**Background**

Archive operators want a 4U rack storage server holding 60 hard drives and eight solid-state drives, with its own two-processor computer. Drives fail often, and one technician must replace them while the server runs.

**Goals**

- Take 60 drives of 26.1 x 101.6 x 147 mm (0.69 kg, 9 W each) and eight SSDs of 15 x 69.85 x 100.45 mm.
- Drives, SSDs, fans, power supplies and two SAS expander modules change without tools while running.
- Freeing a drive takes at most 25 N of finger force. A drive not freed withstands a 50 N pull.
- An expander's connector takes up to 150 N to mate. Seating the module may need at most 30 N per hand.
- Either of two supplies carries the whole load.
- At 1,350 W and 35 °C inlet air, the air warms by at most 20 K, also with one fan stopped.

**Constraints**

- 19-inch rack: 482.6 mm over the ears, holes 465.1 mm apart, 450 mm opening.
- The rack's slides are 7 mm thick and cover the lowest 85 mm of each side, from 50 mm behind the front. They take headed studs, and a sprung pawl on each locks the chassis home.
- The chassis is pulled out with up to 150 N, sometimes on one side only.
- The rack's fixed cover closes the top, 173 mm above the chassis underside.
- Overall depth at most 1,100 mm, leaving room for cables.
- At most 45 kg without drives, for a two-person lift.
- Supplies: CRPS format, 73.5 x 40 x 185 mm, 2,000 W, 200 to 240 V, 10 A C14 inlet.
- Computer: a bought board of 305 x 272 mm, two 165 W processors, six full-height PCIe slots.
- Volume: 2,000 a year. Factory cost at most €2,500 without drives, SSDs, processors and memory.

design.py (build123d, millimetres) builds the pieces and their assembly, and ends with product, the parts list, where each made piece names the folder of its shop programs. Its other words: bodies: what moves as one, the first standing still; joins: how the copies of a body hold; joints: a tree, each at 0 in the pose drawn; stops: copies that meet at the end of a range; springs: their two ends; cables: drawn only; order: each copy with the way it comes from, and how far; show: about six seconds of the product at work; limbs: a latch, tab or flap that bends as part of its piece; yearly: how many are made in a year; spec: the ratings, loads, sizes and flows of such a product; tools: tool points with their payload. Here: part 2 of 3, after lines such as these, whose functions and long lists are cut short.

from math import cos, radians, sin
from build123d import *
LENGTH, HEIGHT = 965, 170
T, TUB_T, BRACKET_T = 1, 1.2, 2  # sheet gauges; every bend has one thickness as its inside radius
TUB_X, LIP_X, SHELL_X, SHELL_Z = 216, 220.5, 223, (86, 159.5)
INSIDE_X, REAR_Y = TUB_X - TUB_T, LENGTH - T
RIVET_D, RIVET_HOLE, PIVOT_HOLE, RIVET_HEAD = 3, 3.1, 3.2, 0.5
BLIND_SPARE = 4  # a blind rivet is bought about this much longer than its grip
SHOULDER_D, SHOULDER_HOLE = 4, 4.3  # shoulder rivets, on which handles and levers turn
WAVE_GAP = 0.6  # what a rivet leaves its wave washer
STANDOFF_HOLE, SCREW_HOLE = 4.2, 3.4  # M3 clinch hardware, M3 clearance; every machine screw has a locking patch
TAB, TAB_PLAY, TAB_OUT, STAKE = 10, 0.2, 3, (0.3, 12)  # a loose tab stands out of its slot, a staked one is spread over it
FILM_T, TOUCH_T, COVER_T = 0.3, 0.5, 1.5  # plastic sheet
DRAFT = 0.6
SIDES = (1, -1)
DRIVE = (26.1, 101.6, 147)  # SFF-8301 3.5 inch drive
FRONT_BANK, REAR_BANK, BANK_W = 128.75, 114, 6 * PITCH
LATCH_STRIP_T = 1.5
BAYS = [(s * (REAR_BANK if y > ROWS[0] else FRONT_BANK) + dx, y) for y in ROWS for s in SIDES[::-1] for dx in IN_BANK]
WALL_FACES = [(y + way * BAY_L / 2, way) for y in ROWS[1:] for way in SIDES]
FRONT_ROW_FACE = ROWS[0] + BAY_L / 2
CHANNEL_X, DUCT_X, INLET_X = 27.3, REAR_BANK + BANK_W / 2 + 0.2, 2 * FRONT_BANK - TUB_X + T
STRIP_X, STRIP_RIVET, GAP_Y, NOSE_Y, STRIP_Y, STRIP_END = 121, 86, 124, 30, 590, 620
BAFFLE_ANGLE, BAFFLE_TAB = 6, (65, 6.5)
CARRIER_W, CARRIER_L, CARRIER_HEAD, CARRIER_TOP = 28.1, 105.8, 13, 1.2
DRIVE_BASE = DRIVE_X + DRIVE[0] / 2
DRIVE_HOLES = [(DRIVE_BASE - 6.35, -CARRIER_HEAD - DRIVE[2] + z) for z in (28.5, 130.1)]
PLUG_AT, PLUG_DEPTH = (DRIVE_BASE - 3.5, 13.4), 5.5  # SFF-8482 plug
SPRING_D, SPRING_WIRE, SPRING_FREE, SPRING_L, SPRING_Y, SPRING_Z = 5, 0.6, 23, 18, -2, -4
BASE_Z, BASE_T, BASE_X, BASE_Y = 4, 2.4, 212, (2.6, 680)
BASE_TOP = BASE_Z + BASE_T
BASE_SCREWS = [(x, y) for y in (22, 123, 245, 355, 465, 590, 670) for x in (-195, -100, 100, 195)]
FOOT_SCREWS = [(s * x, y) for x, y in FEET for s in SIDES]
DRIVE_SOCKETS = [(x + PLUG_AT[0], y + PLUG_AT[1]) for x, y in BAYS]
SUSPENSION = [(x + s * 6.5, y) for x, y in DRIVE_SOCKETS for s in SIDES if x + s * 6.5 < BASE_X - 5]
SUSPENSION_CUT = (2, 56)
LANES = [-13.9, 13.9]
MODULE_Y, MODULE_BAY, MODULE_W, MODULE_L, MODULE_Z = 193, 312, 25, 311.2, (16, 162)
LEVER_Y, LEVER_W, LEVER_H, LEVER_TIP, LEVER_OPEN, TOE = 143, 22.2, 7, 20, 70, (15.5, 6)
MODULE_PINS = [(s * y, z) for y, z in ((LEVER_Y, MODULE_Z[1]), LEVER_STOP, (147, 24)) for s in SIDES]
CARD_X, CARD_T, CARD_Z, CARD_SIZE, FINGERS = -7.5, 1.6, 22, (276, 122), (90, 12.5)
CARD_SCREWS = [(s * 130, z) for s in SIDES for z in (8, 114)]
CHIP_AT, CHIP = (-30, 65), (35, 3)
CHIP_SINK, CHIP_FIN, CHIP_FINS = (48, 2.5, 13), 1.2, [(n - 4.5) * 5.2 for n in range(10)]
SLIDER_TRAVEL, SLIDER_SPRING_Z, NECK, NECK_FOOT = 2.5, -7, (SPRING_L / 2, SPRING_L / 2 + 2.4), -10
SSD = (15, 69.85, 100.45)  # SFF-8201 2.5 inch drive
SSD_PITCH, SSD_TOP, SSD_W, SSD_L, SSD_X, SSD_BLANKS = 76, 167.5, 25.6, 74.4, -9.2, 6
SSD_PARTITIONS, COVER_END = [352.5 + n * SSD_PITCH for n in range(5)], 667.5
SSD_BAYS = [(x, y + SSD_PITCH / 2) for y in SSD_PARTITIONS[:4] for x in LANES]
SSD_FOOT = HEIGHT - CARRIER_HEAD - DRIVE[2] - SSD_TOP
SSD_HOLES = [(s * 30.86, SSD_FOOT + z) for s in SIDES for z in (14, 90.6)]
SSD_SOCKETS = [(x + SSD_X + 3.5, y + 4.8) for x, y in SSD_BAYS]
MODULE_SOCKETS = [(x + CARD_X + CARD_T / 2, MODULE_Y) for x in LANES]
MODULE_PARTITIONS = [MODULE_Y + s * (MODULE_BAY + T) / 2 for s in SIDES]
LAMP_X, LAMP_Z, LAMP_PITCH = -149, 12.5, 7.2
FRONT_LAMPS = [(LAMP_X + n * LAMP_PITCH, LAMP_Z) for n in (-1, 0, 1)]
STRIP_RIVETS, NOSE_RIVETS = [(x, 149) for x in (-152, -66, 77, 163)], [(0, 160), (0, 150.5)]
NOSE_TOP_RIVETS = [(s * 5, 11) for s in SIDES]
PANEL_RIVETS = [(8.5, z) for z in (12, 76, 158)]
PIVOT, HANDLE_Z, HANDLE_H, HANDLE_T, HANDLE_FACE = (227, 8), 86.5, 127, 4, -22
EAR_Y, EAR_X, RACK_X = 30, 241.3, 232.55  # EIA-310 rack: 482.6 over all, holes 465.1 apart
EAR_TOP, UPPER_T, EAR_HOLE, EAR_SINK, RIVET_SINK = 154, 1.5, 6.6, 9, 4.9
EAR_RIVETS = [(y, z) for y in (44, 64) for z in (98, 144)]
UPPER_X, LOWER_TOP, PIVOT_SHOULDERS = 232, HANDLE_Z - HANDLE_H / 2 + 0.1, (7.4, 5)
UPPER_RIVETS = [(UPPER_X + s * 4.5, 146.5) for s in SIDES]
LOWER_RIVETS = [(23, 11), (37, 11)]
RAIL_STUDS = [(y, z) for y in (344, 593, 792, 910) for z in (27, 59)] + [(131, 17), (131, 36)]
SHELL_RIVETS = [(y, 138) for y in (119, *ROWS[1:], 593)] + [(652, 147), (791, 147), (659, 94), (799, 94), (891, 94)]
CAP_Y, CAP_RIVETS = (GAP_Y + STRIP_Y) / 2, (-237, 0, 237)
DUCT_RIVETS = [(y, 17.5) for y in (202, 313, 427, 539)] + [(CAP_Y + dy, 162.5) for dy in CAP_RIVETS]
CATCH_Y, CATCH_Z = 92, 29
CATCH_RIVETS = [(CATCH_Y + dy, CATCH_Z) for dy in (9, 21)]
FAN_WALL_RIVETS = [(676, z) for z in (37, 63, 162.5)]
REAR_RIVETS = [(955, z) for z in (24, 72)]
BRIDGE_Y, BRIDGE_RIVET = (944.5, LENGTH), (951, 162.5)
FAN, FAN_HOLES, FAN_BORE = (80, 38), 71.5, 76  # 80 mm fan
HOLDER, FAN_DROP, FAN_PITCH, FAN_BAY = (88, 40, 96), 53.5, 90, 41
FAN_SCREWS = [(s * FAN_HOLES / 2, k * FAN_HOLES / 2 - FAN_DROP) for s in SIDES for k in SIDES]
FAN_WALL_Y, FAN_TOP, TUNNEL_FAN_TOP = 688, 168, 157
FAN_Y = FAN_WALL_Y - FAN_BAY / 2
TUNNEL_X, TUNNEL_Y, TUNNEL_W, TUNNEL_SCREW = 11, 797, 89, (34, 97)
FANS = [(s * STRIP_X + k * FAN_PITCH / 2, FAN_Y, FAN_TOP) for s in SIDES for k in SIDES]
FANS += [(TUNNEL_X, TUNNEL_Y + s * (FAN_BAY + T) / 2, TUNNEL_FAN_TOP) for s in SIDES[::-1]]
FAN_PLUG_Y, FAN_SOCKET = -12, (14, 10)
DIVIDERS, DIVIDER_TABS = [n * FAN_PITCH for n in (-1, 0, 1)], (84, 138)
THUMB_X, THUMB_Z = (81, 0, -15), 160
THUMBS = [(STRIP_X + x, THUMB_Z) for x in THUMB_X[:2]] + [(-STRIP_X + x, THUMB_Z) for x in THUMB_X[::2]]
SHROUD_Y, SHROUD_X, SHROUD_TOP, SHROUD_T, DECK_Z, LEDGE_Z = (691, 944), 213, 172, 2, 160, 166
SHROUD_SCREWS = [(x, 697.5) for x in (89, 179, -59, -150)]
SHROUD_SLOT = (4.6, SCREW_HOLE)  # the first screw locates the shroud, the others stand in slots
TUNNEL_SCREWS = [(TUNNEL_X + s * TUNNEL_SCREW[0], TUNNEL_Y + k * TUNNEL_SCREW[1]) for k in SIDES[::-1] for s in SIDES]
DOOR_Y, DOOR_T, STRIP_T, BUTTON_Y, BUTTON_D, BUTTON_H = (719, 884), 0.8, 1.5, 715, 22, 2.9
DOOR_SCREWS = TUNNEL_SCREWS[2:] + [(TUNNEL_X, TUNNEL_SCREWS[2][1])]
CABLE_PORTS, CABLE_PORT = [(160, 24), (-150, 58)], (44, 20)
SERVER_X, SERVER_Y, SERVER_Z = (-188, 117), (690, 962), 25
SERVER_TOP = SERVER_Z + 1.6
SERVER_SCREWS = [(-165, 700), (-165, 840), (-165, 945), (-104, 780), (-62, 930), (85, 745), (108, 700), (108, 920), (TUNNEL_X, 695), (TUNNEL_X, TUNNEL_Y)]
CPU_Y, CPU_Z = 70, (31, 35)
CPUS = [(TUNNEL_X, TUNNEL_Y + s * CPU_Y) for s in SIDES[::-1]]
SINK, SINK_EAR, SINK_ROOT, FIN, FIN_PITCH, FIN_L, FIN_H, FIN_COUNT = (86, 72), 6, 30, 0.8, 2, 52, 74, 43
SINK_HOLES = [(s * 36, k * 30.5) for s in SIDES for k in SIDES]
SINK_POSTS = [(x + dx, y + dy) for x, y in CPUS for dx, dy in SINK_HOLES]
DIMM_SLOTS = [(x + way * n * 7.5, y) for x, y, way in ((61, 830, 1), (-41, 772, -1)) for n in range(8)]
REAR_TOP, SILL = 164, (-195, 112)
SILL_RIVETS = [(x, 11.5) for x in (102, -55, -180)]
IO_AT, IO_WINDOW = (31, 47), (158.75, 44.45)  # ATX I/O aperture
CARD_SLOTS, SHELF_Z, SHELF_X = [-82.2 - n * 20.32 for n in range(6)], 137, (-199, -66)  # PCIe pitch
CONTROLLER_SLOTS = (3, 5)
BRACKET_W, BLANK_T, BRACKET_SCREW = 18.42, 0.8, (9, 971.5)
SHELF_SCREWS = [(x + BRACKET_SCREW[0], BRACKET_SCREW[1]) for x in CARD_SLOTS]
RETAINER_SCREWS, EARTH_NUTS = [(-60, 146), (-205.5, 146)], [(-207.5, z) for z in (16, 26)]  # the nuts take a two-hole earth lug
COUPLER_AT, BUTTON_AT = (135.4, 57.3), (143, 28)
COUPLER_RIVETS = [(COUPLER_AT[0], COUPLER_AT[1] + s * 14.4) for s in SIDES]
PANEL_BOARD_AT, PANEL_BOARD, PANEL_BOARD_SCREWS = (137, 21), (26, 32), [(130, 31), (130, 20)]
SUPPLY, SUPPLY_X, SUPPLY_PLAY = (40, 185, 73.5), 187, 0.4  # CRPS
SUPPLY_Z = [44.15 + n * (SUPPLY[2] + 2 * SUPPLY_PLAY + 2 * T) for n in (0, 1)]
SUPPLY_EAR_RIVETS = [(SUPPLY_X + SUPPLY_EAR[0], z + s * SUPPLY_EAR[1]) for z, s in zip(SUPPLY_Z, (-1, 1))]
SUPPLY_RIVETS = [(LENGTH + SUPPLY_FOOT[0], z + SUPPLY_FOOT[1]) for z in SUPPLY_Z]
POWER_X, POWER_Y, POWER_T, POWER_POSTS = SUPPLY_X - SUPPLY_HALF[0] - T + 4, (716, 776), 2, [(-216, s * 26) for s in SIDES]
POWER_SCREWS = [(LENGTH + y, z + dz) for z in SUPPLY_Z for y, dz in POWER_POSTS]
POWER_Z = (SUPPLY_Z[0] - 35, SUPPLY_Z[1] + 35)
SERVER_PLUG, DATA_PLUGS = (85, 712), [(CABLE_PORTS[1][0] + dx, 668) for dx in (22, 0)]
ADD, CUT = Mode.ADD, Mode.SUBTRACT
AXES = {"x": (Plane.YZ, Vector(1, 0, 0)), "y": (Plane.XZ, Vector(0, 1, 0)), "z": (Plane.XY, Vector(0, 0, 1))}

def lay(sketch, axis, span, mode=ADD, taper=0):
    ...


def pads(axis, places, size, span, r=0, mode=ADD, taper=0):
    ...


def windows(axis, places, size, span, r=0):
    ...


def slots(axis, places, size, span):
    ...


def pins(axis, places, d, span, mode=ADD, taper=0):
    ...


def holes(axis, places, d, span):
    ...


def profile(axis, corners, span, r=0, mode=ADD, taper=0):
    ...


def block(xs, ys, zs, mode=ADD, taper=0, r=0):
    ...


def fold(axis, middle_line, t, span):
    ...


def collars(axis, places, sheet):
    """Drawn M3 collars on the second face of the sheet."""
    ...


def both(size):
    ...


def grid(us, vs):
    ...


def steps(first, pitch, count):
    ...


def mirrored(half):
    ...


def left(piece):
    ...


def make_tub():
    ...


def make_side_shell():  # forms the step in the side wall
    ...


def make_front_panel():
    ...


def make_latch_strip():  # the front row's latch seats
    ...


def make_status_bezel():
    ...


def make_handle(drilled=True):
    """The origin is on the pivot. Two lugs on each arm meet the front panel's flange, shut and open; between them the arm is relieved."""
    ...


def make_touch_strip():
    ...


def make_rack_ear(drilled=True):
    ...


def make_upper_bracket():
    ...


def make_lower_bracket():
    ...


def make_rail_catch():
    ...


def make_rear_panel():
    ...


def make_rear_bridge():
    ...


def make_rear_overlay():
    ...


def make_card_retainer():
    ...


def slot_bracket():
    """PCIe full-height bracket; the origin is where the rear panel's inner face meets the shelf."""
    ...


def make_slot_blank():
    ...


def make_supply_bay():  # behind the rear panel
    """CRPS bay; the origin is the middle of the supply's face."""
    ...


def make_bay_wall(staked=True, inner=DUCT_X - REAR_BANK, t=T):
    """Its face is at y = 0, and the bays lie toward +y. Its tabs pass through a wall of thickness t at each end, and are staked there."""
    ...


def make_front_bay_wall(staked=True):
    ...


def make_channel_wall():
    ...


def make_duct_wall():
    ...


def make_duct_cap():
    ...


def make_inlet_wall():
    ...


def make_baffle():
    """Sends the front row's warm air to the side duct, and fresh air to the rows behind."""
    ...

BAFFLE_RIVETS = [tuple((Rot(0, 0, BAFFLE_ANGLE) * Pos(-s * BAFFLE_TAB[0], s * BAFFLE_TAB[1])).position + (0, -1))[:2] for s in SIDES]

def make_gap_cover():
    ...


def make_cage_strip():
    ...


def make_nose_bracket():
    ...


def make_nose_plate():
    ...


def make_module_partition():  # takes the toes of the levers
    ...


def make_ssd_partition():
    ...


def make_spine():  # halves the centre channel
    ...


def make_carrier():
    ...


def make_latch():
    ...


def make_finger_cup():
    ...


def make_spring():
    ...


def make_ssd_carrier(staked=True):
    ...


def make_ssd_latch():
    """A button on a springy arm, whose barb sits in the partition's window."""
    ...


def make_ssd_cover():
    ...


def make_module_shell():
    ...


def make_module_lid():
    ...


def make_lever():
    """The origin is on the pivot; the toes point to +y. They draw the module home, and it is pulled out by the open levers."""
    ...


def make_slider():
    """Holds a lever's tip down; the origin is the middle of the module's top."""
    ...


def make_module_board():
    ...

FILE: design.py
def make_chip_sink():
    side, base, top = CHIP_SINK
    with BuildPart() as sink:
        block(both(side / 2), both(side / 2), (0, base))
        pads("z", grid([0], CHIP_FINS), (side, CHIP_FIN), (base, top))
    return sink.part

# Boards. They carry power and management; the SAS lanes and the service port's lines are not laid
def make_baseboard():
    with BuildPart() as board:
        block(both(BASE_X), BASE_Y, (0, BASE_T), r=3)
        holes("z", BASE_SCREWS + FOOT_SCREWS, 3.2, (0, BASE_T))
        holes("z", [(x + s * 8, y) for x, y in DATA_PLUGS for s in SIDES], 1.55, (0, BASE_T))  # pegs of the mini SAS sockets
        slots("z", SUSPENSION, SUSPENSION_CUT, (0, BASE_T))  # each socket floats on its own strip
    return board.part


def make_floor_film():
    with BuildPart() as film:
        block(both(BASE_X), (28, BASE_Y[1]), (TUB_T, TUB_T + FILM_T), r=3)
        holes("z", BASE_SCREWS[4:] + FOOT_SCREWS, 7, (0, BASE_Z))
    return film.part


def make_power_board():
    with BuildPart() as board:
        block(POWER_Y, POWER_Z, (0, POWER_T), r=2)
        holes("z", POWER_SCREWS, 3.2, (0, POWER_T))
    return board.part


def make_panel_board():
    with BuildPart() as board:
        pads("z", [(0, 0)], PANEL_BOARD, (0, 1.6), 1)
        holes("z", [(PANEL_BOARD_AT[0] - x, z - PANEL_BOARD_AT[1]) for x, z in PANEL_BOARD_SCREWS], 3.2, (0, 1.6))
    return board.part


# Cooling
def make_fan_holder():
    """The origin is the middle of its top."""
    w, d, h = HOLDER
    with BuildPart() as holder:
        pads("y", [(0, -h / 2)], (w, h), (d / 2, -d / 2), 2, taper=0.5)
        pads("y", [(0, -h / 2)], (w - 3.6, h - 3.6), (-d / 2, d / 2 - 1.8), 1, CUT, 0.5)
        holes("y", [(0, -FAN_DROP)], FAN_BORE, both(d))
        holes("y", FAN_SCREWS, 5.2, both(d))
        pins("y", FAN_SCREWS, 7, (d / 2, d / 2 - 0.9), CUT, 45)
        block(both(10), (-d / 2, FAN_PLUG_Y + 6), (-h, 3 - h), CUT)
        with BuildSketch() as finger:
            with Locations((30, 0)):
                Circle(10)
                Rectangle(8, 20, align=(Align.MIN, Align.CENTER))
                with Locations((8, 0)):
                    Rectangle(4, 20, align=(Align.MIN, Align.CENTER), mode=CUT)
        lay(finger.sketch, "z", (0, -3), CUT)
        windows("z", [(-37, 0)], (5, 24), (0, -0.7), 1)
    return holder.part


def make_fan_wall():
    y, sheet, fans = FAN_WALL_Y + T / 2, (FAN_WALL_Y, FAN_WALL_Y + T), [(x, z - FAN_DROP) for x, _, z in FANS[:4]]
    with BuildPart() as wall:
        fold("z", mirrored([(INSIDE_X - T / 2, 668), (INSIDE_X - T / 2, y)]), T, (4, HEIGHT - 2))
        block(both(INSIDE_X - 2 * T), sheet, (TUB_T, 10))
        block(both(INSIDE_X - 2 * T), sheet, (LEDGE_Z - 2 * T, HEIGHT), CUT)
        for span in ((TUNNEL_X + 52, 205), (-205, TUNNEL_X - 52)):
            fold("x", [(y, 150), (y, LEDGE_Z - T / 2), (704, LEDGE_Z - T / 2)], T, span)
        collars("z", SHROUD_SCREWS, (LEDGE_Z, LEDGE_Z - T))
        block(both(CHANNEL_X + 0.7), sheet, (DECK_Z - SHROUD_T, HEIGHT), CUT)
        holes("y", fans, FAN_BORE, sheet)
        windows("y", CABLE_PORTS, CABLE_PORT, sheet, 4)
        windows("y", [(x, FAN_TOP - HOLDER[2] - T / 2) for x, z in fans], (TAB + TAB_PLAY, T + TAB_PLAY), sheet)
        windows("y", grid([s * STRIP_X + x for s in SIDES for x in DIVIDERS], DIVIDER_TABS), (T + TAB_PLAY, TAB + TAB_PLAY), sheet)
        holes("x", FAN_WALL_RIVETS, RIVET_HOLE, both(INSIDE_X))
    return wall.part


def make_fan_tray():
    y, shelf, trough = FAN_WALL_Y - FAN_BAY - T / 2, FAN_TOP - HOLDER[2] - T / 2, 153.5
    sheet, fans = (y - T / 2, y + T / 2), both(FAN_PITCH / 2)
    with BuildPart() as tray:
        fold("x", [(STRIP_END + T / 2, FAN_TOP), (STRIP_END + T / 2, trough - 2), (y, trough - 2), (y, shelf), (FAN_WALL_Y, shelf)], T, both(FAN_PITCH + 2.4))
        pads("z", grid(fans, [FAN_WALL_Y]), (TAB, 2 * (T + TAB_OUT)), (shelf - T / 2, shelf + T / 2))
        windows("y", grid(fans, [FAN_TOP - FAN_DROP - 2]), (FAN_BORE, 68), sheet, 24)
        windows("y", grid(DIVIDERS, DIVIDER_TABS), (T + TAB_PLAY, TAB + TAB_PLAY), sheet)
        windows("z", grid(fans, [FAN_Y + FAN_PLUG_Y]), FAN_SOCKET, (shelf - T, shelf + T))
        holes("y", grid(THUMB_X, [THUMB_Z]), SCREW_HOLE, (STRIP_END, STRIP_END + T))
    return tray.part


def make_fan_divider():
    with BuildPart() as divider:
        block(both(T / 2), both(FAN_BAY / 2), (FAN_TOP - HOLDER[2] + 2, FAN_TOP - 1))
        pads("x", grid([0], DIVIDER_TABS), (FAN_BAY + 2 * (T + TAB_OUT), TAB), both(T / 2))
        behind = [(y - FAN_Y, z) for y, z in SHELL_RIVETS + FAN_WALL_RIVETS[2:] if abs(y - FAN_Y) < FAN_BAY / 2]
        windows("x", behind, (6, 10), both(T))  # room to set the side walls' blind rivets
    return divider.part


def make_tunnel_side():
    """One side of the processors' air tunnel, which takes air in behind the fan wall; the origin lies under the tunnel's middle."""
    x, top = (TUNNEL_W + T) / 2, DECK_Z - SHROUD_T
    with BuildPart() as side:
        for end, bottom in ((CPU_Y + FIN_L / 2, 44), (TUNNEL_SCREW[1] + 7, 146)):
            block((x - T / 2, x + T / 2), both(end), (bottom, top - 2 * T))
        for s in SIDES:
            y = s * TUNNEL_SCREW[1]
            fold("y", [(x, 150), (x, top - T / 2), (TUNNEL_SCREW[0] - 6, top - T / 2)], T, (y - 7, y + 7))
        holes("z", grid([TUNNEL_SCREW[0]], both(TUNNEL_SCREW[1])), STANDOFF_HOLE, (0, top))
        windows("x", grid(steps(-FAN_BAY - T, FAN_BAY + T, 3), DIVIDER_TABS), (T + TAB_PLAY, TAB + TAB_PLAY), (0, TUNNEL_W))
    return side.part


def tunnel_plate(bottom):
    block(both(TUNNEL_W / 2), both(T / 2), (bottom, TUNNEL_FAN_TOP - 1))
    pads("y", grid([0], DIVIDER_TABS), (TUNNEL_W + 2 * (T + TAB_OUT), TAB), both(T / 2))
    guard = grid(steps(-31.25, 12.5, 6), steps(TUNNEL_FAN_TOP - FAN_DROP - 25, 25, 3))  # keeps fingers off one fan while the other is out
    windows("y", guard, (9.5, 22), both(T), 1)


def make_fan_seat():
    shelf = TUNNEL_FAN_TOP - HOLDER[2] - T / 2
    with BuildPart() as seat:
        fold("x", [(0, shelf + 4), (0, shelf), (FAN_BAY, shelf)], T, both(TUNNEL_W / 2))
        tunnel_plate(shelf + 3)
        windows("z", [(0, (FAN_BAY + T) / 2 + FAN_PLUG_Y)], FAN_SOCKET, (shelf - T, shelf + T))
    return seat.part


def make_tunnel_end():
    with BuildPart() as plate:
        tunnel_plate(46)
    return plate.part


def shroud_trough():
    side = TUNNEL_W / 2 + 0.5
    with BuildPart() as trough:
        profile("y", [(TUNNEL_X + x, z) for x, z in mirrored([(side, DECK_Z), (side + 1, SHROUD_TOP)])], (FAN_Y - 10, LENGTH))
    return trough.part

def make_shroud():
    under, deck, side = SHROUD_TOP - SHROUD_T, DECK_Z - SHROUD_T, TUNNEL_W / 2 + 0.5
    with BuildPart() as shroud:
        block(both(SHROUD_X), SHROUD_Y, (under, SHROUD_TOP), r=1)
        trough = [(side + SHROUD_T, deck), (side + SHROUD_T + 1, under)]
        profile("y", [(TUNNEL_X + x, z) for x, z in mirrored(trough)], (SHROUD_Y[0], 939.5))
        add(shroud_trough(), mode=CUT)
        block(both(CHANNEL_X), (COVER_END + 0.5, SHROUD_Y[0]), (deck, DECK_Z))
        block(both(CHANNEL_X), (COVER_END + 0.5, COVER_END + 0.5 + SHROUD_T), (DECK_Z, HEIGHT), taper=DRAFT)  # stop of the SSD cover
        windows("z", [(TUNNEL_X, TUNNEL_Y)], (TUNNEL_W + 0.6, 2 * FAN_BAY + 3), (deck, DECK_Z))
        pads("z", grid([x for x in steps(-209, 7.2, 59) if abs(x - TUNNEL_X) > side + 6], [SHROUD_Y[0] + 0.75]), (3.6, 1.5), (under, under - 3))
        pads("z", [(-130, 942.5), (135, 942.5)], (140, 1.5), (under, REAR_TOP), taper=DRAFT)
        pins("z", SHROUD_SCREWS, 10, (under, LEDGE_Z), taper=1)
        pins("z", SHROUD_SCREWS, 7, (SHROUD_TOP, LEDGE_Z + 2), CUT, 1)
        pins("z", DOOR_SCREWS[2:], 8, (deck, deck - 3))
        holes("z", SHROUD_SCREWS[:1] + TUNNEL_SCREWS, SCREW_HOLE, (deck, SHROUD_TOP))
        slots("z", SHROUD_SCREWS[1:], SHROUD_SLOT, (deck, SHROUD_TOP))
        holes("z", DOOR_SCREWS[2:], 4, (deck - 3, DECK_Z))
        holes("z", [(TUNNEL_X, BUTTON_Y)], RIVET_HOLE, (deck, DECK_Z))
        slots("z", [(199, 737)], (5, 68), (under, SHROUD_TOP))
        profile("z", [(-38, 778), (-75, 735), (-42, 696), (-38, 696)], (SHROUD_TOP, SHROUD_TOP - 0.4), mode=CUT)
    return shroud.part


def make_fan_door():
    sheet = (DECK_Z, DECK_Z + DOOR_T)
    with BuildPart() as door:
        block((TUNNEL_X - 44, TUNNEL_X + 44), (DOOR_Y[0], DOOR_Y[1] + 20), sheet, r=3)
        holes("z", [(TUNNEL_X, BUTTON_Y)], 12, sheet)
        holes("z", DOOR_SCREWS, SCREW_HOLE, sheet)
    return door.part


def make_door_strip():
    sheet = (DECK_Z + DOOR_T, DECK_Z + DOOR_T + STRIP_T)
    with BuildPart() as strip:
        block((TUNNEL_X - 44, TUNNEL_X + 44), (DOOR_Y[1], DOOR_Y[1] + 22), sheet, r=1)
        holes("z", DOOR_SCREWS, SCREW_HOLE, sheet)
    return strip.part


def make_turn_button():
    with BuildPart() as button:
        pins("z", [(0, 0)], BUTTON_D, (DOOR_T + 0.3, BUTTON_H))
        block(both(BUTTON_D), (-BUTTON_D, -3.6), (0, BUTTON_H), CUT)
        pins("z", [(0, 0)], 7, (WAVE_GAP, BUTTON_H))
        pads("z", [(0, 7)], (2, 7), (BUTTON_H, BUTTON_H + 3), 0.9)
        holes("z", [(0, 0)], PIVOT_HOLE, (0, BUTTON_H))
    return button.part


def make_processor_sink():
    """It lies on the processor with thermal grease. Its thick foot brings the fins' root up into the fans' stream."""
    with BuildPart() as sink:
        block(both(SINK[0] / 2), both(SINK[1] / 2), (0, SINK_EAR))
        block(both(SINK[0] / 2), both(FIN_L / 2), (0, SINK_ROOT))
        pads("z", grid(steps((FIN - SINK[0]) / 2, FIN_PITCH, FIN_COUNT), [0]), (FIN, FIN_L), (SINK_ROOT, SINK_ROOT + FIN_H))
        holes("z", SINK_HOLES, SCREW_HOLE, (0, SINK_EAR))
    return sink.part


# Bought parts
def turned(corners):
    with BuildPart() as part:
        with BuildSketch(Plane.XZ):
            Polygon(*corners, align=None)
        revolve(axis=Axis.Z)
    return part.part


def rivet_tail(end, height=RIVET_HEAD):
    return [(RIVET_D / 2, end), (2.3, end), (2.3, end - height), (0, end - height)]


def make_rivet(grip, sunk=False):  # semi-tubular, where a squeezer reaches both ends
    r = RIVET_D / 2
    return turned(([(0, 0), (2.4, 0), (r, -0.9)] if sunk else [(0, RIVET_HEAD), (2.5, RIVET_HEAD), (2.5, 0), (r, 0)]) + rivet_tail(-grip))


def make_blind_rivet(grip):
    return turned([(0, 0.2), (0.8, 0.2), (0.8, RIVET_HEAD), (2.5, RIVET_HEAD), (2.5, 0), (RIVET_D / 2, 0)] + rivet_tail(-grip, BLIND_SPARE / 2))


def make_shoulder_rivet(shoulder, grip, head=(6, RIVET_HEAD)):
    r, (d, h) = SHOULDER_D / 2, head
    return turned([(0, h), (d / 2, h), (d / 2, 0), (r, 0), (r, -shoulder), (RIVET_D / 2, -shoulder)] + rivet_tail(-shoulder - grip))


def make_ring(bore, d, length):
    return turned([(bore / 2, 0), (d / 2, 0), (d / 2, length), (bore / 2, length)])


def make_screw(length):  # ISO 7380 M3
    return turned([(0, 0.5), (1.1, 0.5), (1.1, 1.65), (2.6, 0.66), (2.85, 0.25), (2.85, 0), (1.5, 0), (1.5, -length), (0, -length)])


def make_drive_screw():
    return turned([(0, 0), (3.05, 0), (1.75, -1.3), (1.75, -5), (0, -5)])


def make_fan_screw():
    return turned([(0, 0), (3.4, 0), (2.5, -0.9), (2.5, -12), (0, -12)])


def make_standoff(length):
    return make_ring(3, STANDOFF_HOLE, length)


def make_clinch_nut():
    return turned([(1.5, -0.9), (2.1, -0.9), (2.1, 0), (3.15, 0), (3.15, 1.5), (1.5, 1.5)])


def make_insert():
    return turned([(1.5, 0), (2, 0), (2, -4), (1.5, -4)])


def make_rail_stud():
    return turned([(0, -TUB_T), (2.02, -TUB_T), (2.02, 0), (2.5, 0), (2.5, 1.2), (1.5, 1.2), (1.5, 2.8), (2.8, 2.8), (2.8, 4), (0, 4)])


def make_thumb_screw():
    with BuildPart() as screw:
        pins("z", [(0, 0)], 3, (0, -6))
        pins("z", [(0, 0)], 7, (0, 2))
        pins("z", [(0, 0)], 13, (2, 8))
        holes("z", [(7 * cos(radians(a)), 7 * sin(radians(a))) for a in range(0, 360, 45)], 3, (2, 8))
    return screw.part


def make_light_pipe():
    with BuildPart() as pipe:
        pins("y", [(0, 0)], 3.04, (-1.5, T))
        block(both(1.7), (T, 4.4), (BASE_TOP + 1.2 - LAMP_Z, 1.7))
    return pipe.part


def make_drive():  # SFF-8301, 6-32 side holes
    bottom = -CARRIER_HEAD - DRIVE[2]
    with BuildPart() as drive:
        block((DRIVE_BASE - DRIVE[0], DRIVE_BASE), both(DRIVE[1] / 2), (-CARRIER_HEAD, bottom))
        windows("z", [PLUG_AT], (5.6, 42.6), (bottom, bottom + PLUG_DEPTH))
        for s in SIDES:
            holes("y", DRIVE_HOLES, 3.5, (s * DRIVE[1] / 2, s * (DRIVE[1] / 2 - 5)))
    return drive.part


def make_ssd():  # SFF-8201, M3 bottom holes
    with BuildPart() as ssd:
        block((SSD_X, SSD_X + SSD[0]), both(SSD[1] / 2), (SSD_FOOT, SSD_FOOT + SSD[2]))
        windows("z", [(SSD_X + 3.5, 4.8)], (5.6, 42.6), (SSD_FOOT, SSD_FOOT + PLUG_DEPTH))
        holes("x", SSD_HOLES, 3, (SSD_X, SSD_X + 5))
    return ssd.part


def make_drive_socket():
    with BuildPart() as socket:
        block(both(2.5), both(21), (0, HEIGHT - CARRIER_HEAD - DRIVE[2] + PLUG_DEPTH - BASE_TOP))
        chamfer(socket.faces().sort_by(Axis.Z)[-1].edges(), 1.5)
    return socket.part


def edge_socket(length, floor, top):
    block(both(4), both(length / 2 + 4), (0, top))
    block(both(0.9), both(length / 2 + 0.2), (floor, top), CUT)
    block(both(2.7), both(length / 2 + 2), (top, top - 1.8), CUT, 45)


def make_module_socket():
    with BuildPart() as socket:
        edge_socket(FINGERS[0], CARD_Z - FINGERS[1] - BASE_TOP, 11)
    return socket.part


def make_supply_socket():
    with BuildPart() as socket:
        edge_socket(58, 5, 12)
        block((-SUPPLY_X + 11.5 + POWER_X + POWER_T, 0), both(33), (0, 5))
    return socket.part


def make_chip(size, height):
    with BuildPart() as chip:
        pads("z", [(0, 0)], size, (0, height))
    return chip.part


def make_fan():
    rear, z = HOLDER[1] / 2 - 1.8, -FAN_DROP
    span = (rear - FAN[1], rear)
    with BuildPart() as fan:
        pads("y", [(0, z)], (FAN[0], FAN[0]), span, 4)
        holes("y", [(0, z)], FAN_BORE + 1, span)
        holes("y", FAN_SCREWS, 4.4, span)
        for size in ((FAN[0] - 1, 3), (3, FAN[0] - 1)):
            pads("y", [(0, z)], size, (rear - 4, rear))
        pins("y", [(0, z)], 34, (rear - 8, rear))
        pins("y", [(0, z)], 8, (rear - 24, rear))
        pads("z", [(0, FAN_PLUG_Y)], (10, 6), (z - FAN[0] / 2, -HOLDER[2] - 7))
    return fan.part


def make_impeller(d=74, hub=34, depth=26):
    with BuildPart() as impeller:
        Cylinder(hub / 2, depth)
        with PolarLocations(d / 4, 5), Locations(Rot(45, 0, 0)):
            Box(d / 2, depth, 1.2)
        Cylinder(d / 2, depth, mode=Mode.INTERSECT)
        holes("z", [(0, 0)], 8.1, (depth / 2, depth / 2 - 15.1))
    return impeller.part


def make_fan_socket():
    with BuildPart() as socket:
        pads("z", [(0, 0)], FAN_SOCKET, (0, -11))
        pads("z", [(0, 0)], (18, FAN_SOCKET[1]), (0, 1))
        profile("y", mirrored([(FAN_SOCKET[0] / 2 + 0.5, -T - 0.1), (FAN_SOCKET[0] / 2, -4)]), both(2))  # snap ears
        windows("z", [(0, 0)], (10.3, 6.3), (1, -7))
        pads("z", [(0, 0)], (13, 9), (1, -0.35), mode=CUT, taper=45)
    return socket.part


def make_grommet():
    with BuildPart() as grommet:
        pads("y", [(0, 0)], CABLE_PORT, (0, T), 4)
        for span in ((-1.5, 0), (T, T + 1.5)):
            pads("y", [(0, 0)], [side + 2 for side in CABLE_PORT], span, 5)
        slots("y", [(0, 0)], (38, 9), (-2, 3))
    return grommet.part


def make_server_board():
    with BuildPart() as board:
        block(SERVER_X, SERVER_Y, (SERVER_Z, SERVER_TOP))
        holes("z", SERVER_SCREWS, SCREW_HOLE, (SERVER_Z, SERVER_TOP))
        pads("z", CPUS, (82, 54), (SERVER_TOP, CPU_Z[0] + 2))
        windows("z", CPUS, (76, 48), (CPU_Z[0], CPU_Z[1]))
        pins("z", SINK_POSTS, 6, (SERVER_TOP, CPU_Z[1]))  # on the sockets' sprung bolster plates
        holes("z", SINK_POSTS, 3, (SERVER_TOP + 1, CPU_Z[1]))
        pads("z", DIMM_SLOTS, (6, 142), (SERVER_TOP, SERVER_TOP + 6))
        windows("z", DIMM_SLOTS, (1.4, 133.35), (SERVER_TOP + 2, SERVER_TOP + 6))
        pads("z", grid([x + 7 for x in CARD_SLOTS], [890]), (7.5, 56), (SERVER_TOP, SERVER_TOP + 11))
        windows("z", grid([x + 7 for x in CARD_SLOTS], [890]), (1.6, 52), (SERVER_TOP + 3.5, SERVER_TOP + 11))
        pads("z", [SERVER_PLUG], (24, 10), (SERVER_TOP, SERVER_TOP + 13))
    return board.part


def network_jacks(places, face):
    windows("y", places, (11.9, 6.9), (face, face - 14))  # RJ45
    windows("y", [(x, z - 4.2) for x, z in places], (6.2, 1.6), (face, face - 14))
    windows("y", [(x, z - 5.7) for x, z in places], (4.1, 1.5), (face, face - 14))


def make_port_shield():
    face = REAR_Y + 0.3
    with BuildPart() as ports:
        pads("y", [IO_AT], IO_WINDOW, (REAR_Y - 1, LENGTH + 0.5))
        windows("y", [IO_AT], [side - 2 for side in IO_WINDOW], (face, LENGTH + 1))
        block((-34, 100), (940, REAR_Y - 1), (SERVER_TOP, 45))
        network_jacks([(34, 37), (-3, 36), (-22, 36)], face)
        windows("y", grid((52, 16), (31.5, 40)), (12.6, 5.2), (face, face - 9))  # USB
        pads("y", [(82, 35)], (31, 12), (face, face + 1), 3)  # VGA
        profile("y", [(82 + x, z) for x, z in mirrored([(7, 31), (8.4, 39)])], (face, face + 6), 2)
        pins("y", grid((69.5, 94.5), [35]), 5, (face, face + 5))
        holes("y", grid((69.5, 94.5), [35]), 2.8, (face + 1, face + 5))
        holes("y", grid(steps(77.4, 2.3, 5), (33, 35, 37)), 1, (face + 2, face + 6))
    return ports.part


def make_memory():  # 288-pin DIMM
    with BuildPart() as dimm:
        block(both(0.7), both(133.35 / 2), (0, 31.25))
        block(both(1.8), both(62), (7, 28))
    return dimm.part


def make_controller():
    bottom = SERVER_TOP + 3.5 - SHELF_Z
    with BuildPart() as card:
        slot_bracket()
        with BuildSketch() as vents:
            with Locations(*grid(both(4.2), steps(-37, -4.7, 13)), *grid([0], steps(-34.65, -4.7, 14))):
                RegularPolygon(2.3, 6)
        lay(vents.sketch, "y", (-BLANK_T, 0), CUT)
        block((6.2, 7.8), (-168, -BLANK_T), (bottom + 8.25, bottom + 69))
        block((6.2, 7.8), (890 - 26 - REAR_Y, 890 + 26 - REAR_Y), (bottom, bottom + 9))
        block((-4, 6.2), (-105, -60), (bottom + 20, bottom + 60))
        block((-4, 6.2), (-168, -148), (bottom + 25, bottom + 55))
    return card.part


def make_coupler():
    with BuildPart() as coupler:
        pads("y", [(0, 0)], (19.3, 35.5), (0, T), 1)
        pads("y", [(0, 0)], (15, 17), (0, -28))
        network_jacks([(0, 0)], T)
        holes("y", grid([0], [z - COUPLER_AT[1] for x, z in COUPLER_RIVETS]), RIVET_HOLE, (0, T))
    return coupler.part


def make_power_switch():
    with BuildPart() as switch:
        pads("z", [(0, 0)], (6, 6), (0, 3.5))
        pads("z", [(0, 0)], (4.6, 4.6), (3.5, 7.5), 0.5)
    return switch.part


SUPPLY_FAN_Z, INLET_AT, LEAF_ROOT = 16.5, (-4, -16.5), -50


def make_supply():  # CRPS, with its own mains fuse, current limit and isolating transistors
    w, l, h = SUPPLY
    with BuildPart() as supply:
        block(both(w / 2), (-l, 0), both(h / 2))
        block((-12.3, -10.7), (-l - 7.5, -l), both(29))  # card edge
        holes("y", [(0, SUPPLY_FAN_Z)], 37, (0, -24))
        windows("y", [(4, SUPPLY_FAN_Z)], (28, 37), (-24, -l))  # its air passes from end to end
        pins("y", [(0, SUPPLY_FAN_Z)], 21, (0, -3))
        pins("y", [(0, SUPPLY_FAN_Z)], 8, (0, -24))
        for size in ((38, 1.5), (1.5, 38)):
            pads("y", [(0, SUPPLY_FAN_Z)], size, (0, -1))
        pins("y", grid([-16], (SUPPLY_FAN_Z - 16, SUPPLY_FAN_Z + 16)), 5.5, (0, 0.4))
        windows("y", [INLET_AT], (30, 22), (0, -20))
        block((2.8, 13.2), (LEAF_ROOT, 0), (-h / 2 + 0.9, -h / 2 + 6.5), CUT)
        block((3, 13), (LEAF_ROOT - 8, LEAF_ROOT), (-h / 2 + 1.1, -h / 2 + 1.5), CUT)
        block((2.8, 13.2), (-16, -8.3), (-h / 2, -h / 2 + 1), CUT)
    return supply.part


def make_supply_inlet():  # IEC 60320 C14
    x, z = INLET_AT
    with BuildPart() as inlet:
        pads("y", [INLET_AT], (30, 22), (2, -20))
        profile("y", [(x + u, z + v) for u, v in mirrored([(12.15, -8.15), (12.15, 3.5), (7.5, 8.15)])], (2, -16), mode=CUT)
        pads("y", grid((x - 7, x + 7), [z - 2]), (2, 4), (-16, -4))
        pads("y", [(x, z + 2)], (2, 4), (-16, -1))
    return inlet.part


def make_supply_handle():
    with BuildPart() as handle:
        fold("x", [(0, 1), (22, 1), (22, 33), (0, 33)], 3, (15.5, 19.5))
    return handle.part


def make_supply_fan():
    with BuildPart() as fan:
        pins("y", [(0, SUPPLY_FAN_Z)], 36, (-5, -22))
        holes("y", [(0, SUPPLY_FAN_Z)], 8, (-5, -22))
    return fan.part


def make_supply_latch():
    z = 1.3 - SUPPLY[2] / 2
    with BuildPart() as latch:
        fold("x", [(LEAF_ROOT - 8, z), (-15.5, z), (-10.4, z - 2.6), (-8.8, z - 2.6), (-8.8, z), (8, z)], 0.4, (3, 13))
    return latch.part


def make_supply_tab():
    with BuildPart() as tab:
        pads("y", [(10, 4.5 - SUPPLY[2] / 2)], (19, 6), (4, 18), 2.5)
    return tab.part


# Where the copies stand
def facing(axis, places, at, way=1):
    """Places on a face across an axis, each with its z pointing along that axis."""
    plane, along = AXES[axis]
    return [Plane(plane.from_local_coords(place) + along * at, z_dir=along * way).location for place in places]


def on_walls(places, x):
    return [place for s in SIDES for place in facing("x", places, s * x, s)]


def pairs(places):
    return [(s * u, v) for u, v in places for s in SIDES]


def within(units, places):
    return [unit * place for unit in units for place in places]


HERE, ABOUT = [Location()], Rot(0, 0, 180)
ON_EDGE = Plane.YZ.location  # a board that stands along the chassis, its parts toward +x
CARRIERS = [Pos(x, y, HEIGHT) for x, y in BAYS]
MODULES = [Pos(x, MODULE_Y) for x in LANES]
CARDS = within(MODULES, [Pos(CARD_X, 0, CARD_Z) * ON_EDGE])
SSD_CARRIERS = [Pos(x, y, SSD_TOP) for x, y in SSD_BAYS]
HOLDERS = [Pos(place) for place in FANS]
HANDLES = [Pos(s * PIVOT[0], PIVOT[1], HANDLE_Z) * Rot(0, 90 - 90 * s, 0) for s in SIDES]
SUPPLIES = [Pos(SUPPLY_X, LENGTH, z) for z in SUPPLY_Z]
BRACKETS = [Pos(x, REAR_Y, SHELF_Z) for x in CARD_SLOTS]
TUNNEL = Pos(TUNNEL_X, TUNNEL_Y)
PANEL_BOARD_Y = LENGTH - 6
ALONG_Y = Rot(-90, 0, 0)
PLACES = {
    "Rail stud": on_walls(RAIL_STUDS, TUB_X),
    "Base standoff": facing("z", BASE_SCREWS + FOOT_SCREWS, 0),
    "Server standoff": facing("z", SERVER_SCREWS, 0),
    "Drive socket": [Pos(x, y, BASE_TOP) for x, y in DRIVE_SOCKETS + SSD_SOCKETS],
    "Module socket": [Pos(x, y, BASE_TOP) for x, y in MODULE_SOCKETS],
    "Base screw": facing("z", BASE_SCREWS, BASE_TOP),
    "Foot screw": facing("z", FOOT_SCREWS, BASE_TOP + T),
    "Front bay wall": [Pos(s * FRONT_BANK, FRONT_ROW_FACE) * ABOUT for s in SIDES],
    "Bay wall": [Pos(s * REAR_BANK, y) * Rot(0, 0, 90 + 90 * way) for s in SIDES for y, way in WALL_FACES],

    "Inlet wall": [Pos(0, (NOSE_Y + GAP_Y) / 2) * turn for turn in (Location(), ABOUT)],
    "Duct cap": [Pos(0, CAP_Y) * turn for turn in (Location(), ABOUT)],
    "Module partition": [Pos(0, y) for y in MODULE_PARTITIONS],
    "SSD partition": [Pos(0, y) for y in SSD_PARTITIONS],
    "Right baffle": [Pos(STRIP_X, GAP_Y - 1) * Rot(0, 0, BAFFLE_ANGLE)],
    "Left baffle": [Pos(-STRIP_X, GAP_Y - 1) * Rot(0, 0, -BAFFLE_ANGLE)],
    "Gap cover": [Pos(s * STRIP_X, GAP_Y, HEIGHT + T / 2) * Rot(0, 90 - 90 * s, 0) for s in SIDES],
    "Cage strip": [Pos(s * STRIP_X, 0) for s in SIDES],
    "Strip nut": facing("y", THUMBS, STRIP_END - T, -1),
    "Baffle rivet": facing("z", pairs([(STRIP_X + x, GAP_Y + y) for x, y in BAFFLE_RIVETS]), HEIGHT + T),
    "Top rivet": facing("z", pairs([(STRIP_X + STRIP_RIVET, GAP_Y), (STRIP_X + STRIP_RIVET, STRIP_Y), (STRIP_X - STRIP_RIVET, STRIP_Y)])
                        + NOSE_TOP_RIVETS, HEIGHT + T),
    "Channel rivet": facing("z", pairs(grid([STRIP_X - STRIP_RIVET], (NOSE_Y, GAP_Y))), HEIGHT + T),
    "Wall rivet": on_walls(DUCT_RIVETS + FAN_WALL_RIVETS + REAR_RIVETS + [BRIDGE_RIVET], TUB_X) + facing("x", SUPPLY_RIVETS, TUB_X)
                  + facing("y", SILL_RIVETS, LENGTH),
    "Panel rivet": on_walls(PANEL_RIVETS, TUB_X + T),
    "Rear rivet": facing("y", SUPPLY_EAR_RIVETS, LENGTH) + facing("y", COUPLER_RIVETS, LENGTH + T),
    "Strip rivet": facing("y", STRIP_RIVETS, T + LATCH_STRIP_T),
    "Nose rivet": facing("y", NOSE_RIVETS, 0, -1),
    "Ear rivet": on_walls(EAR_RIVETS + LOWER_RIVETS, TUB_X + BRACKET_T),
    "Bracket rivet": facing("y", pairs(UPPER_RIVETS), EAR_Y),
    "Catch rivet": on_walls(CATCH_RIVETS, TUB_X + TUB_T),
    "Shell rivet": on_walls(SHELL_RIVETS, SHELL_X),
    "Shell spacer": on_walls(SHELL_RIVETS, TUB_X),
    "Upper pivot": facing("z", pairs([PIVOT]), EAR_TOP - UPPER_T - PIVOT_SHOULDERS[0], -1),
    "Lower pivot": facing("z", pairs([PIVOT]), LOWER_TOP + PIVOT_SHOULDERS[1]),
    "Wave washer": facing("z", pairs([PIVOT]), LOWER_TOP + PIVOT_SHOULDERS[1] - WAVE_GAP),
    "Rail catch": [Pos(s * TUB_X, CATCH_Y, CATCH_Z) * Rot(0, 90 - 90 * s, 0) for s in SIDES],
    "Status bezel": [Pos(LAMP_X, 0, LAMP_Z)],
    "Light pipe": [Pos(x, 0, z) for x, z in FRONT_LAMPS],
    "Handle": HANDLES, "Touch strip": HANDLES,
    "Carrier": CARRIERS, "Latch": CARRIERS, "Finger cup": CARRIERS, "Drive": CARRIERS,
    "Latch spring": within(CARRIERS, [Pos(0, SPRING_Y, SPRING_Z) * ALONG_Y])
                    + within(MODULES, [Pos(0, -SPRING_L / 2, MODULE_Z[1] + SLIDER_SPRING_Z) * ALONG_Y]),
    "Drive screw": within(CARRIERS, [place for s in SIDES for place in facing("y", DRIVE_HOLES[1:], s * CARRIER_L / 2, s)]),
    "SSD carrier": SSD_CARRIERS, "Blank latch": SSD_CARRIERS[:SSD_BLANKS], "SSD latch": SSD_CARRIERS[SSD_BLANKS:], "SSD": SSD_CARRIERS[SSD_BLANKS:],
    "SSD screw": within(SSD_CARRIERS[SSD_BLANKS:], facing("x", SSD_HOLES, 2 - SSD_W / 2, -1)),
    "Module shell": MODULES, "Module lid": MODULES, "Module board": CARDS,
    "Module standoff": within(CARDS, facing("z", CARD_SCREWS, -MODULE_W / 2 - CARD_X)),
    "Module screw": within(CARDS, facing("z", CARD_SCREWS, CARD_T)),
    "Expander": within(CARDS, [Pos(*CHIP_AT, CARD_T)]),
    "Expander sink": within(CARDS, [Pos(*CHIP_AT, CARD_T + CHIP[1])]),
    "Lever": within(MODULES, [turn * Pos(0, LEVER_Y, MODULE_Z[1]) for turn in (Location(), ABOUT)]),
    "Rear slider": within(MODULES, [Pos(0, 0, MODULE_Z[1])]),
    "Front slider": within(MODULES, [Pos(0, 0, MODULE_Z[1])]),
    "Module rivet": within(MODULES, facing("x", MODULE_PINS, MODULE_W / 2)),
    "Fan holder": HOLDERS, "Fan": HOLDERS,
    "Impeller": within(HOLDERS, [Pos(0, -3.9, -FAN_DROP) * ALONG_Y]),
    "Fan screw": within(HOLDERS, facing("y", FAN_SCREWS, HOLDER[1] / 2)),
    "Fan socket": within(HOLDERS, [Pos(0, FAN_PLUG_Y, -HOLDER[2])]),
    "Fan tray": [Pos(s * STRIP_X, 0) for s in SIDES],
    "Fan divider": [Pos(s * STRIP_X + x, FAN_Y) for s in SIDES for x in DIVIDERS],
    "Thumb screw": facing("y", THUMBS, STRIP_END + T),
    "Grommet": [Pos(x, FAN_WALL_Y, z) for x, z in CABLE_PORTS],
    "Tunnel side": [TUNNEL, TUNNEL * ABOUT],
    "Tunnel nut": facing("z", TUNNEL_SCREWS, DECK_Z - SHROUD_T - T, -1),
    "Fan seat": [TUNNEL * Pos(0, y) for y in (-FAN_BAY - T, 0)],
    "Tunnel end": [TUNNEL * Pos(0, FAN_BAY + T)],
    "Door insert": facing("z", DOOR_SCREWS[2:], DECK_Z),
    "Door screw": facing("z", DOOR_SCREWS, DECK_Z + DOOR_T + STRIP_T),
    "Shroud screw": facing("z", TUNNEL_SCREWS[:2], DECK_Z) + facing("z", SHROUD_SCREWS, LEDGE_Z + 2),
    "Turn button": [Pos(TUNNEL_X, BUTTON_Y, DECK_Z)], "Button washer": [Pos(TUNNEL_X, BUTTON_Y, DECK_Z)],
    "Button rivet": [Pos(TUNNEL_X, BUTTON_Y, DECK_Z + BUTTON_H)],
    "Server screw": facing("z", SERVER_SCREWS, SERVER_TOP),
    "Processor": [Pos(x, y, CPU_Z[0]) for x, y in CPUS],
    "Processor sink": [Pos(x, y, CPU_Z[1]) for x, y in CPUS],
    "Sink screw": within([Pos(x, y, CPU_Z[1]) for x, y in CPUS], facing("z", SINK_HOLES, SINK_EAR)),
    "Memory": [Pos(x, y, SERVER_TOP + 2) for x, y in DIMM_SLOTS[::2]],
    "Slot blank": [place for n, place in enumerate(BRACKETS) if n not in CONTROLLER_SLOTS],
    "Controller": [BRACKETS[n] for n in CONTROLLER_SLOTS],
    "Card screw": facing("z", SHELF_SCREWS, SHELF_Z + BLANK_T) + facing("y", RETAINER_SCREWS, LENGTH + T),
    "Retainer nut": facing("y", RETAINER_SCREWS, REAR_Y, -1),
    "Earth nut": facing("y", EARTH_NUTS, REAR_Y, -1),
    "Coupler": [Pos(COUPLER_AT[0], LENGTH, COUPLER_AT[1])],
    "Panel standoff": facing("y", PANEL_BOARD_SCREWS, LENGTH, -1),
    "Panel board": [Pos(PANEL_BOARD_AT[0], PANEL_BOARD_Y - 1.6, PANEL_BOARD_AT[1]) * ABOUT * Plane.XZ.location],
    "Power switch": [Pos(BUTTON_AT[0], PANEL_BOARD_Y, BUTTON_AT[1]) * ALONG_Y],
    "Panel screw": facing("y", PANEL_BOARD_SCREWS, PANEL_BOARD_Y - 1.6, -1),
    "Supply bay": SUPPLIES, "Supply": SUPPLIES, "Supply inlet": SUPPLIES, "Supply handle": SUPPLIES, "Supply fan": SUPPLIES,
    "Supply latch": SUPPLIES, "Supply tab": SUPPLIES,
    "Power standoff": facing("x", POWER_SCREWS, POWER_X - 4),
    "Power board": [Pos(POWER_X, 0) * ON_EDGE],
    "Supply socket": within(SUPPLIES, [Pos(-11.5, -SUPPLY[1] - 12.5) * ALONG_Y]),
    "Power screw": facing("x", POWER_SCREWS, POWER_X + POWER_T),
    "Baseboard": [Pos(0, 0, BASE_Z)],
}


def stand(name, piece):
    return [place * piece for place in PLACES.get(name, HERE)]


if __name__ == "__main__":
    assembly = Compound(children=[
        *stand("Tub", make_tub()),  # Tub
        *stand("Right side shell", make_side_shell()),  # Right side shell
        *stand("Left side shell", left(make_side_shell())),  # Left side shell
        *stand("Front panel", make_front_panel()),  # Front panel
        *stand("Latch strip", make_latch_strip()),  # Latch strip
        *stand("Status bezel", make_status_bezel()),  # Status bezel
        *stand("Light pipe", make_light_pipe()),  # Light pipe
        *stand("Handle", make_handle()),  # Handle
        *stand("Touch strip", make_touch_strip()),  # Touch strip
        *stand("Right rack ear", make_rack_ear()),  # Right rack ear
        *stand("Left rack ear", left(make_rack_ear())),  # Left rack ear
        *stand("Right upper bracket", make_upper_bracket()),  # Right upper bracket
        *stand("Left upper bracket", left(make_upper_bracket())),  # Left upper bracket
        *stand("Right lower bracket", make_lower_bracket()),  # Right lower bracket
        *stand("Left lower bracket", left(make_lower_bracket())),  # Left lower bracket
        *stand("Rail catch", make_rail_catch()),  # Rail catch
        *stand("Rail stud", make_rail_stud()),  # Rail stud
        *stand("Rear panel", make_rear_panel()),  # Rear panel
        *stand("Rear bridge", make_rear_bridge()),  # Rear bridge
        *stand("Rear overlay", make_rear_overlay()),  # Rear overlay
        *stand("Retainer nut", make_clinch_nut()),  # Retainer nut
        *stand("Earth nut", make_clinch_nut()),  # Earth nut
        *stand("Card retainer", make_card_retainer()),  # Card retainer
        *stand("Slot blank", make_slot_blank()),  # Slot blank
        *stand("Supply bay", make_supply_bay()),  # Supply bay
        *stand("Front bay wall", make_front_bay_wall()),  # Front bay wall
        *stand("Bay wall", make_bay_wall()),  # Bay wall
        *stand("Right channel wall", make_channel_wall()),  # Right channel wall
        *stand("Left channel wall", left(make_channel_wall())),  # Left channel wall
        *stand("Right duct wall", make_duct_wall()),  # Right duct wall
        *stand("Left duct wall", left(make_duct_wall())),  # Left duct wall
        *stand("Duct cap", make_duct_cap()),  # Duct cap
        *stand("Inlet wall", make_inlet_wall()),  # Inlet wall
        *stand("Right baffle", make_baffle()),  # Right baffle
        *stand("Left baffle", left(make_baffle())),  # Left baffle
        *stand("Gap cover", make_gap_cover()),  # Gap cover
        *stand("Cage strip", make_cage_strip()),  # Cage strip
        *stand("Nose bracket", make_nose_bracket()),  # Nose bracket
        *stand("Nose plate", make_nose_plate()),  # Nose plate
        *stand("Module partition", make_module_partition()),  # Module partition
        *stand("SSD partition", make_ssd_partition()),  # SSD partition
        *stand("Spine", make_spine()),  # Spine
        *stand("Carrier", make_carrier()),  # Carrier
        *stand("Latch", make_latch()),  # Latch
        *stand("Finger cup", make_finger_cup()),  # Finger cup
        *stand("Latch spring", make_spring()),  # Latch spring
        *stand("Drive", make_drive()),  # Drive
        *stand("Drive screw", make_drive_screw()),  # Drive screw
        *stand("SSD carrier", make_ssd_carrier()),  # SSD carrier
        *stand("SSD latch", make_ssd_latch()),  # SSD latch
        *stand("Blank latch", make_ssd_latch()),  # Blank latch
        *stand("SSD", make_ssd()),  # SSD
        *stand("SSD screw", make_screw(5)),  # SSD screw
        *stand("SSD cover", make_ssd_cover()),  # SSD cover
        *stand("Module shell", make_module_shell()),  # Module shell
        *stand("Module lid", make_module_lid()),  # Module lid
        *stand("Lever", make_lever()),  # Lever
        *stand("Rear slider", make_slider()),  # Rear slider
        *stand("Front slider", make_slider().mirror(Plane.XZ)),  # Front slider
        *stand("Module board", make_module_board()),  # Module board
        *stand("Module standoff", make_standoff(5)),  # Module standoff
        *stand("Module screw", make_screw(5)),  # Module screw
        *stand("Expander", make_chip((CHIP[0], CHIP[0]), CHIP[1])),  # Expander
        *stand("Expander sink", make_chip_sink()),  # Expander sink
        *stand("Module rivet", make_shoulder_rivet(MODULE_W - T, T)),  # Module rivet
        *stand("Baseboard", make_baseboard()),  # Baseboard
        *stand("Floor film", make_floor_film()),  # Floor film
        *stand("Base standoff", make_standoff(BASE_Z)),  # Base standoff
        *stand("Base screw", make_screw(6)),  # Base screw
        *stand("Foot screw", make_screw(6)),  # Foot screw
        *stand("Drive socket", make_drive_socket()),  # Drive socket
        *stand("Module socket", make_module_socket()),  # Module socket
        *stand("Fan wall", make_fan_wall()),  # Fan wall
        *stand("Fan tray", make_fan_tray()),  # Fan tray
        *stand("Fan divider", make_fan_divider()),  # Fan divider
        *stand("Fan holder", make_fan_holder()),  # Fan holder
        *stand("Fan", make_fan()),  # Fan
        *stand("Impeller", make_impeller()),  # Impeller
        *stand("Fan screw", make_fan_screw()),  # Fan screw
        *stand("Fan socket", make_fan_socket()),  # Fan socket
        *stand("Thumb screw", make_thumb_screw()),  # Thumb screw
        *stand("Strip nut", make_clinch_nut()),  # Strip nut
        *stand("Grommet", make_grommet()),  # Grommet
        *stand("Shroud", make_shroud()),  # Shroud
        *stand("Tunnel side", make_tunnel_side()),  # Tunnel side
        *stand("Tunnel nut", make_clinch_nut()),  # Tunnel nut
        *stand("Fan seat", make_fan_seat()),  # Fan seat
        *stand("Tunnel end", make_tunnel_end()),  # Tunnel end
        *stand("Fan door", make_fan_door()),  # Fan door
        *stand("Door strip", make_door_strip()),  # Door strip
        *stand("Door insert", make_insert()),  # Door insert
        *stand("Door screw", make_screw(8)),  # Door screw
        *stand("Shroud screw", make_screw(6)),  # Shroud screw
        *stand("Turn button", make_turn_button()),  # Turn button
        *stand("Button washer", make_ring(3.2, 7, WAVE_GAP)),  # Button washer
        *stand("Button rivet", make_rivet(SHROUD_T + BUTTON_H)),  # Button rivet
        *stand("Server board", make_server_board()),  # Server board
        *stand("Port shield", make_port_shield()),  # Port shield

        *stand("Server standoff", make_standoff(SERVER_Z)),  # Server standoff
        *stand("Server screw", make_screw(6)),  # Server screw
        *stand("Processor", make_chip((76, 48), CPU_Z[1] - CPU_Z[0])),  # Processor
        *stand("Processor sink", make_processor_sink()),  # Processor sink
        *stand("Sink screw", make_screw(12)),  # Sink screw
        *stand("Memory", make_memory()),  # Memory
        *stand("Controller", make_controller()),  # Controller
        *stand("Card screw", make_screw(5)),  # Card screw
        *stand("Coupler", make_coupler()),  # Coupler
        *stand("Panel board", make_panel_board()),  # Panel board
        *stand("Panel standoff", make_standoff(6)),  # Panel standoff
        *stand("Panel screw", make_screw(5)),  # Panel screw
        *stand("Power switch", make_power_switch()),  # Power switch
        *stand("Supply", make_supply()),  # Supply
        *stand("Supply inlet", make_supply_inlet()),  # Supply inlet
        *stand("Supply handle", make_supply_handle()),  # Supply handle
        *stand("Supply fan", make_supply_fan()),  # Supply fan
        *stand("Supply latch", make_supply_latch()),  # Supply latch
        *stand("Supply tab", make_supply_tab()),  # Supply tab
        *stand("Power board", make_power_board()),  # Power board
        *stand("Power standoff", make_standoff(4)),  # Power standoff
        *stand("Power screw", make_screw(6)),  # Power screw
        *stand("Supply socket", make_supply_socket()),  # Supply socket
        *stand("Wall rivet", make_blind_rivet(TUB_T + T)),  # Wall rivet
        *stand("Panel rivet", make_rivet(TUB_T + T)),  # Panel rivet
        *stand("Top rivet", make_blind_rivet(2 * T)),  # Top rivet
        *stand("Baffle rivet", make_rivet(2 * T)),  # Baffle rivet
        *stand("Rear rivet", make_blind_rivet(2 * T)),  # Rear rivet
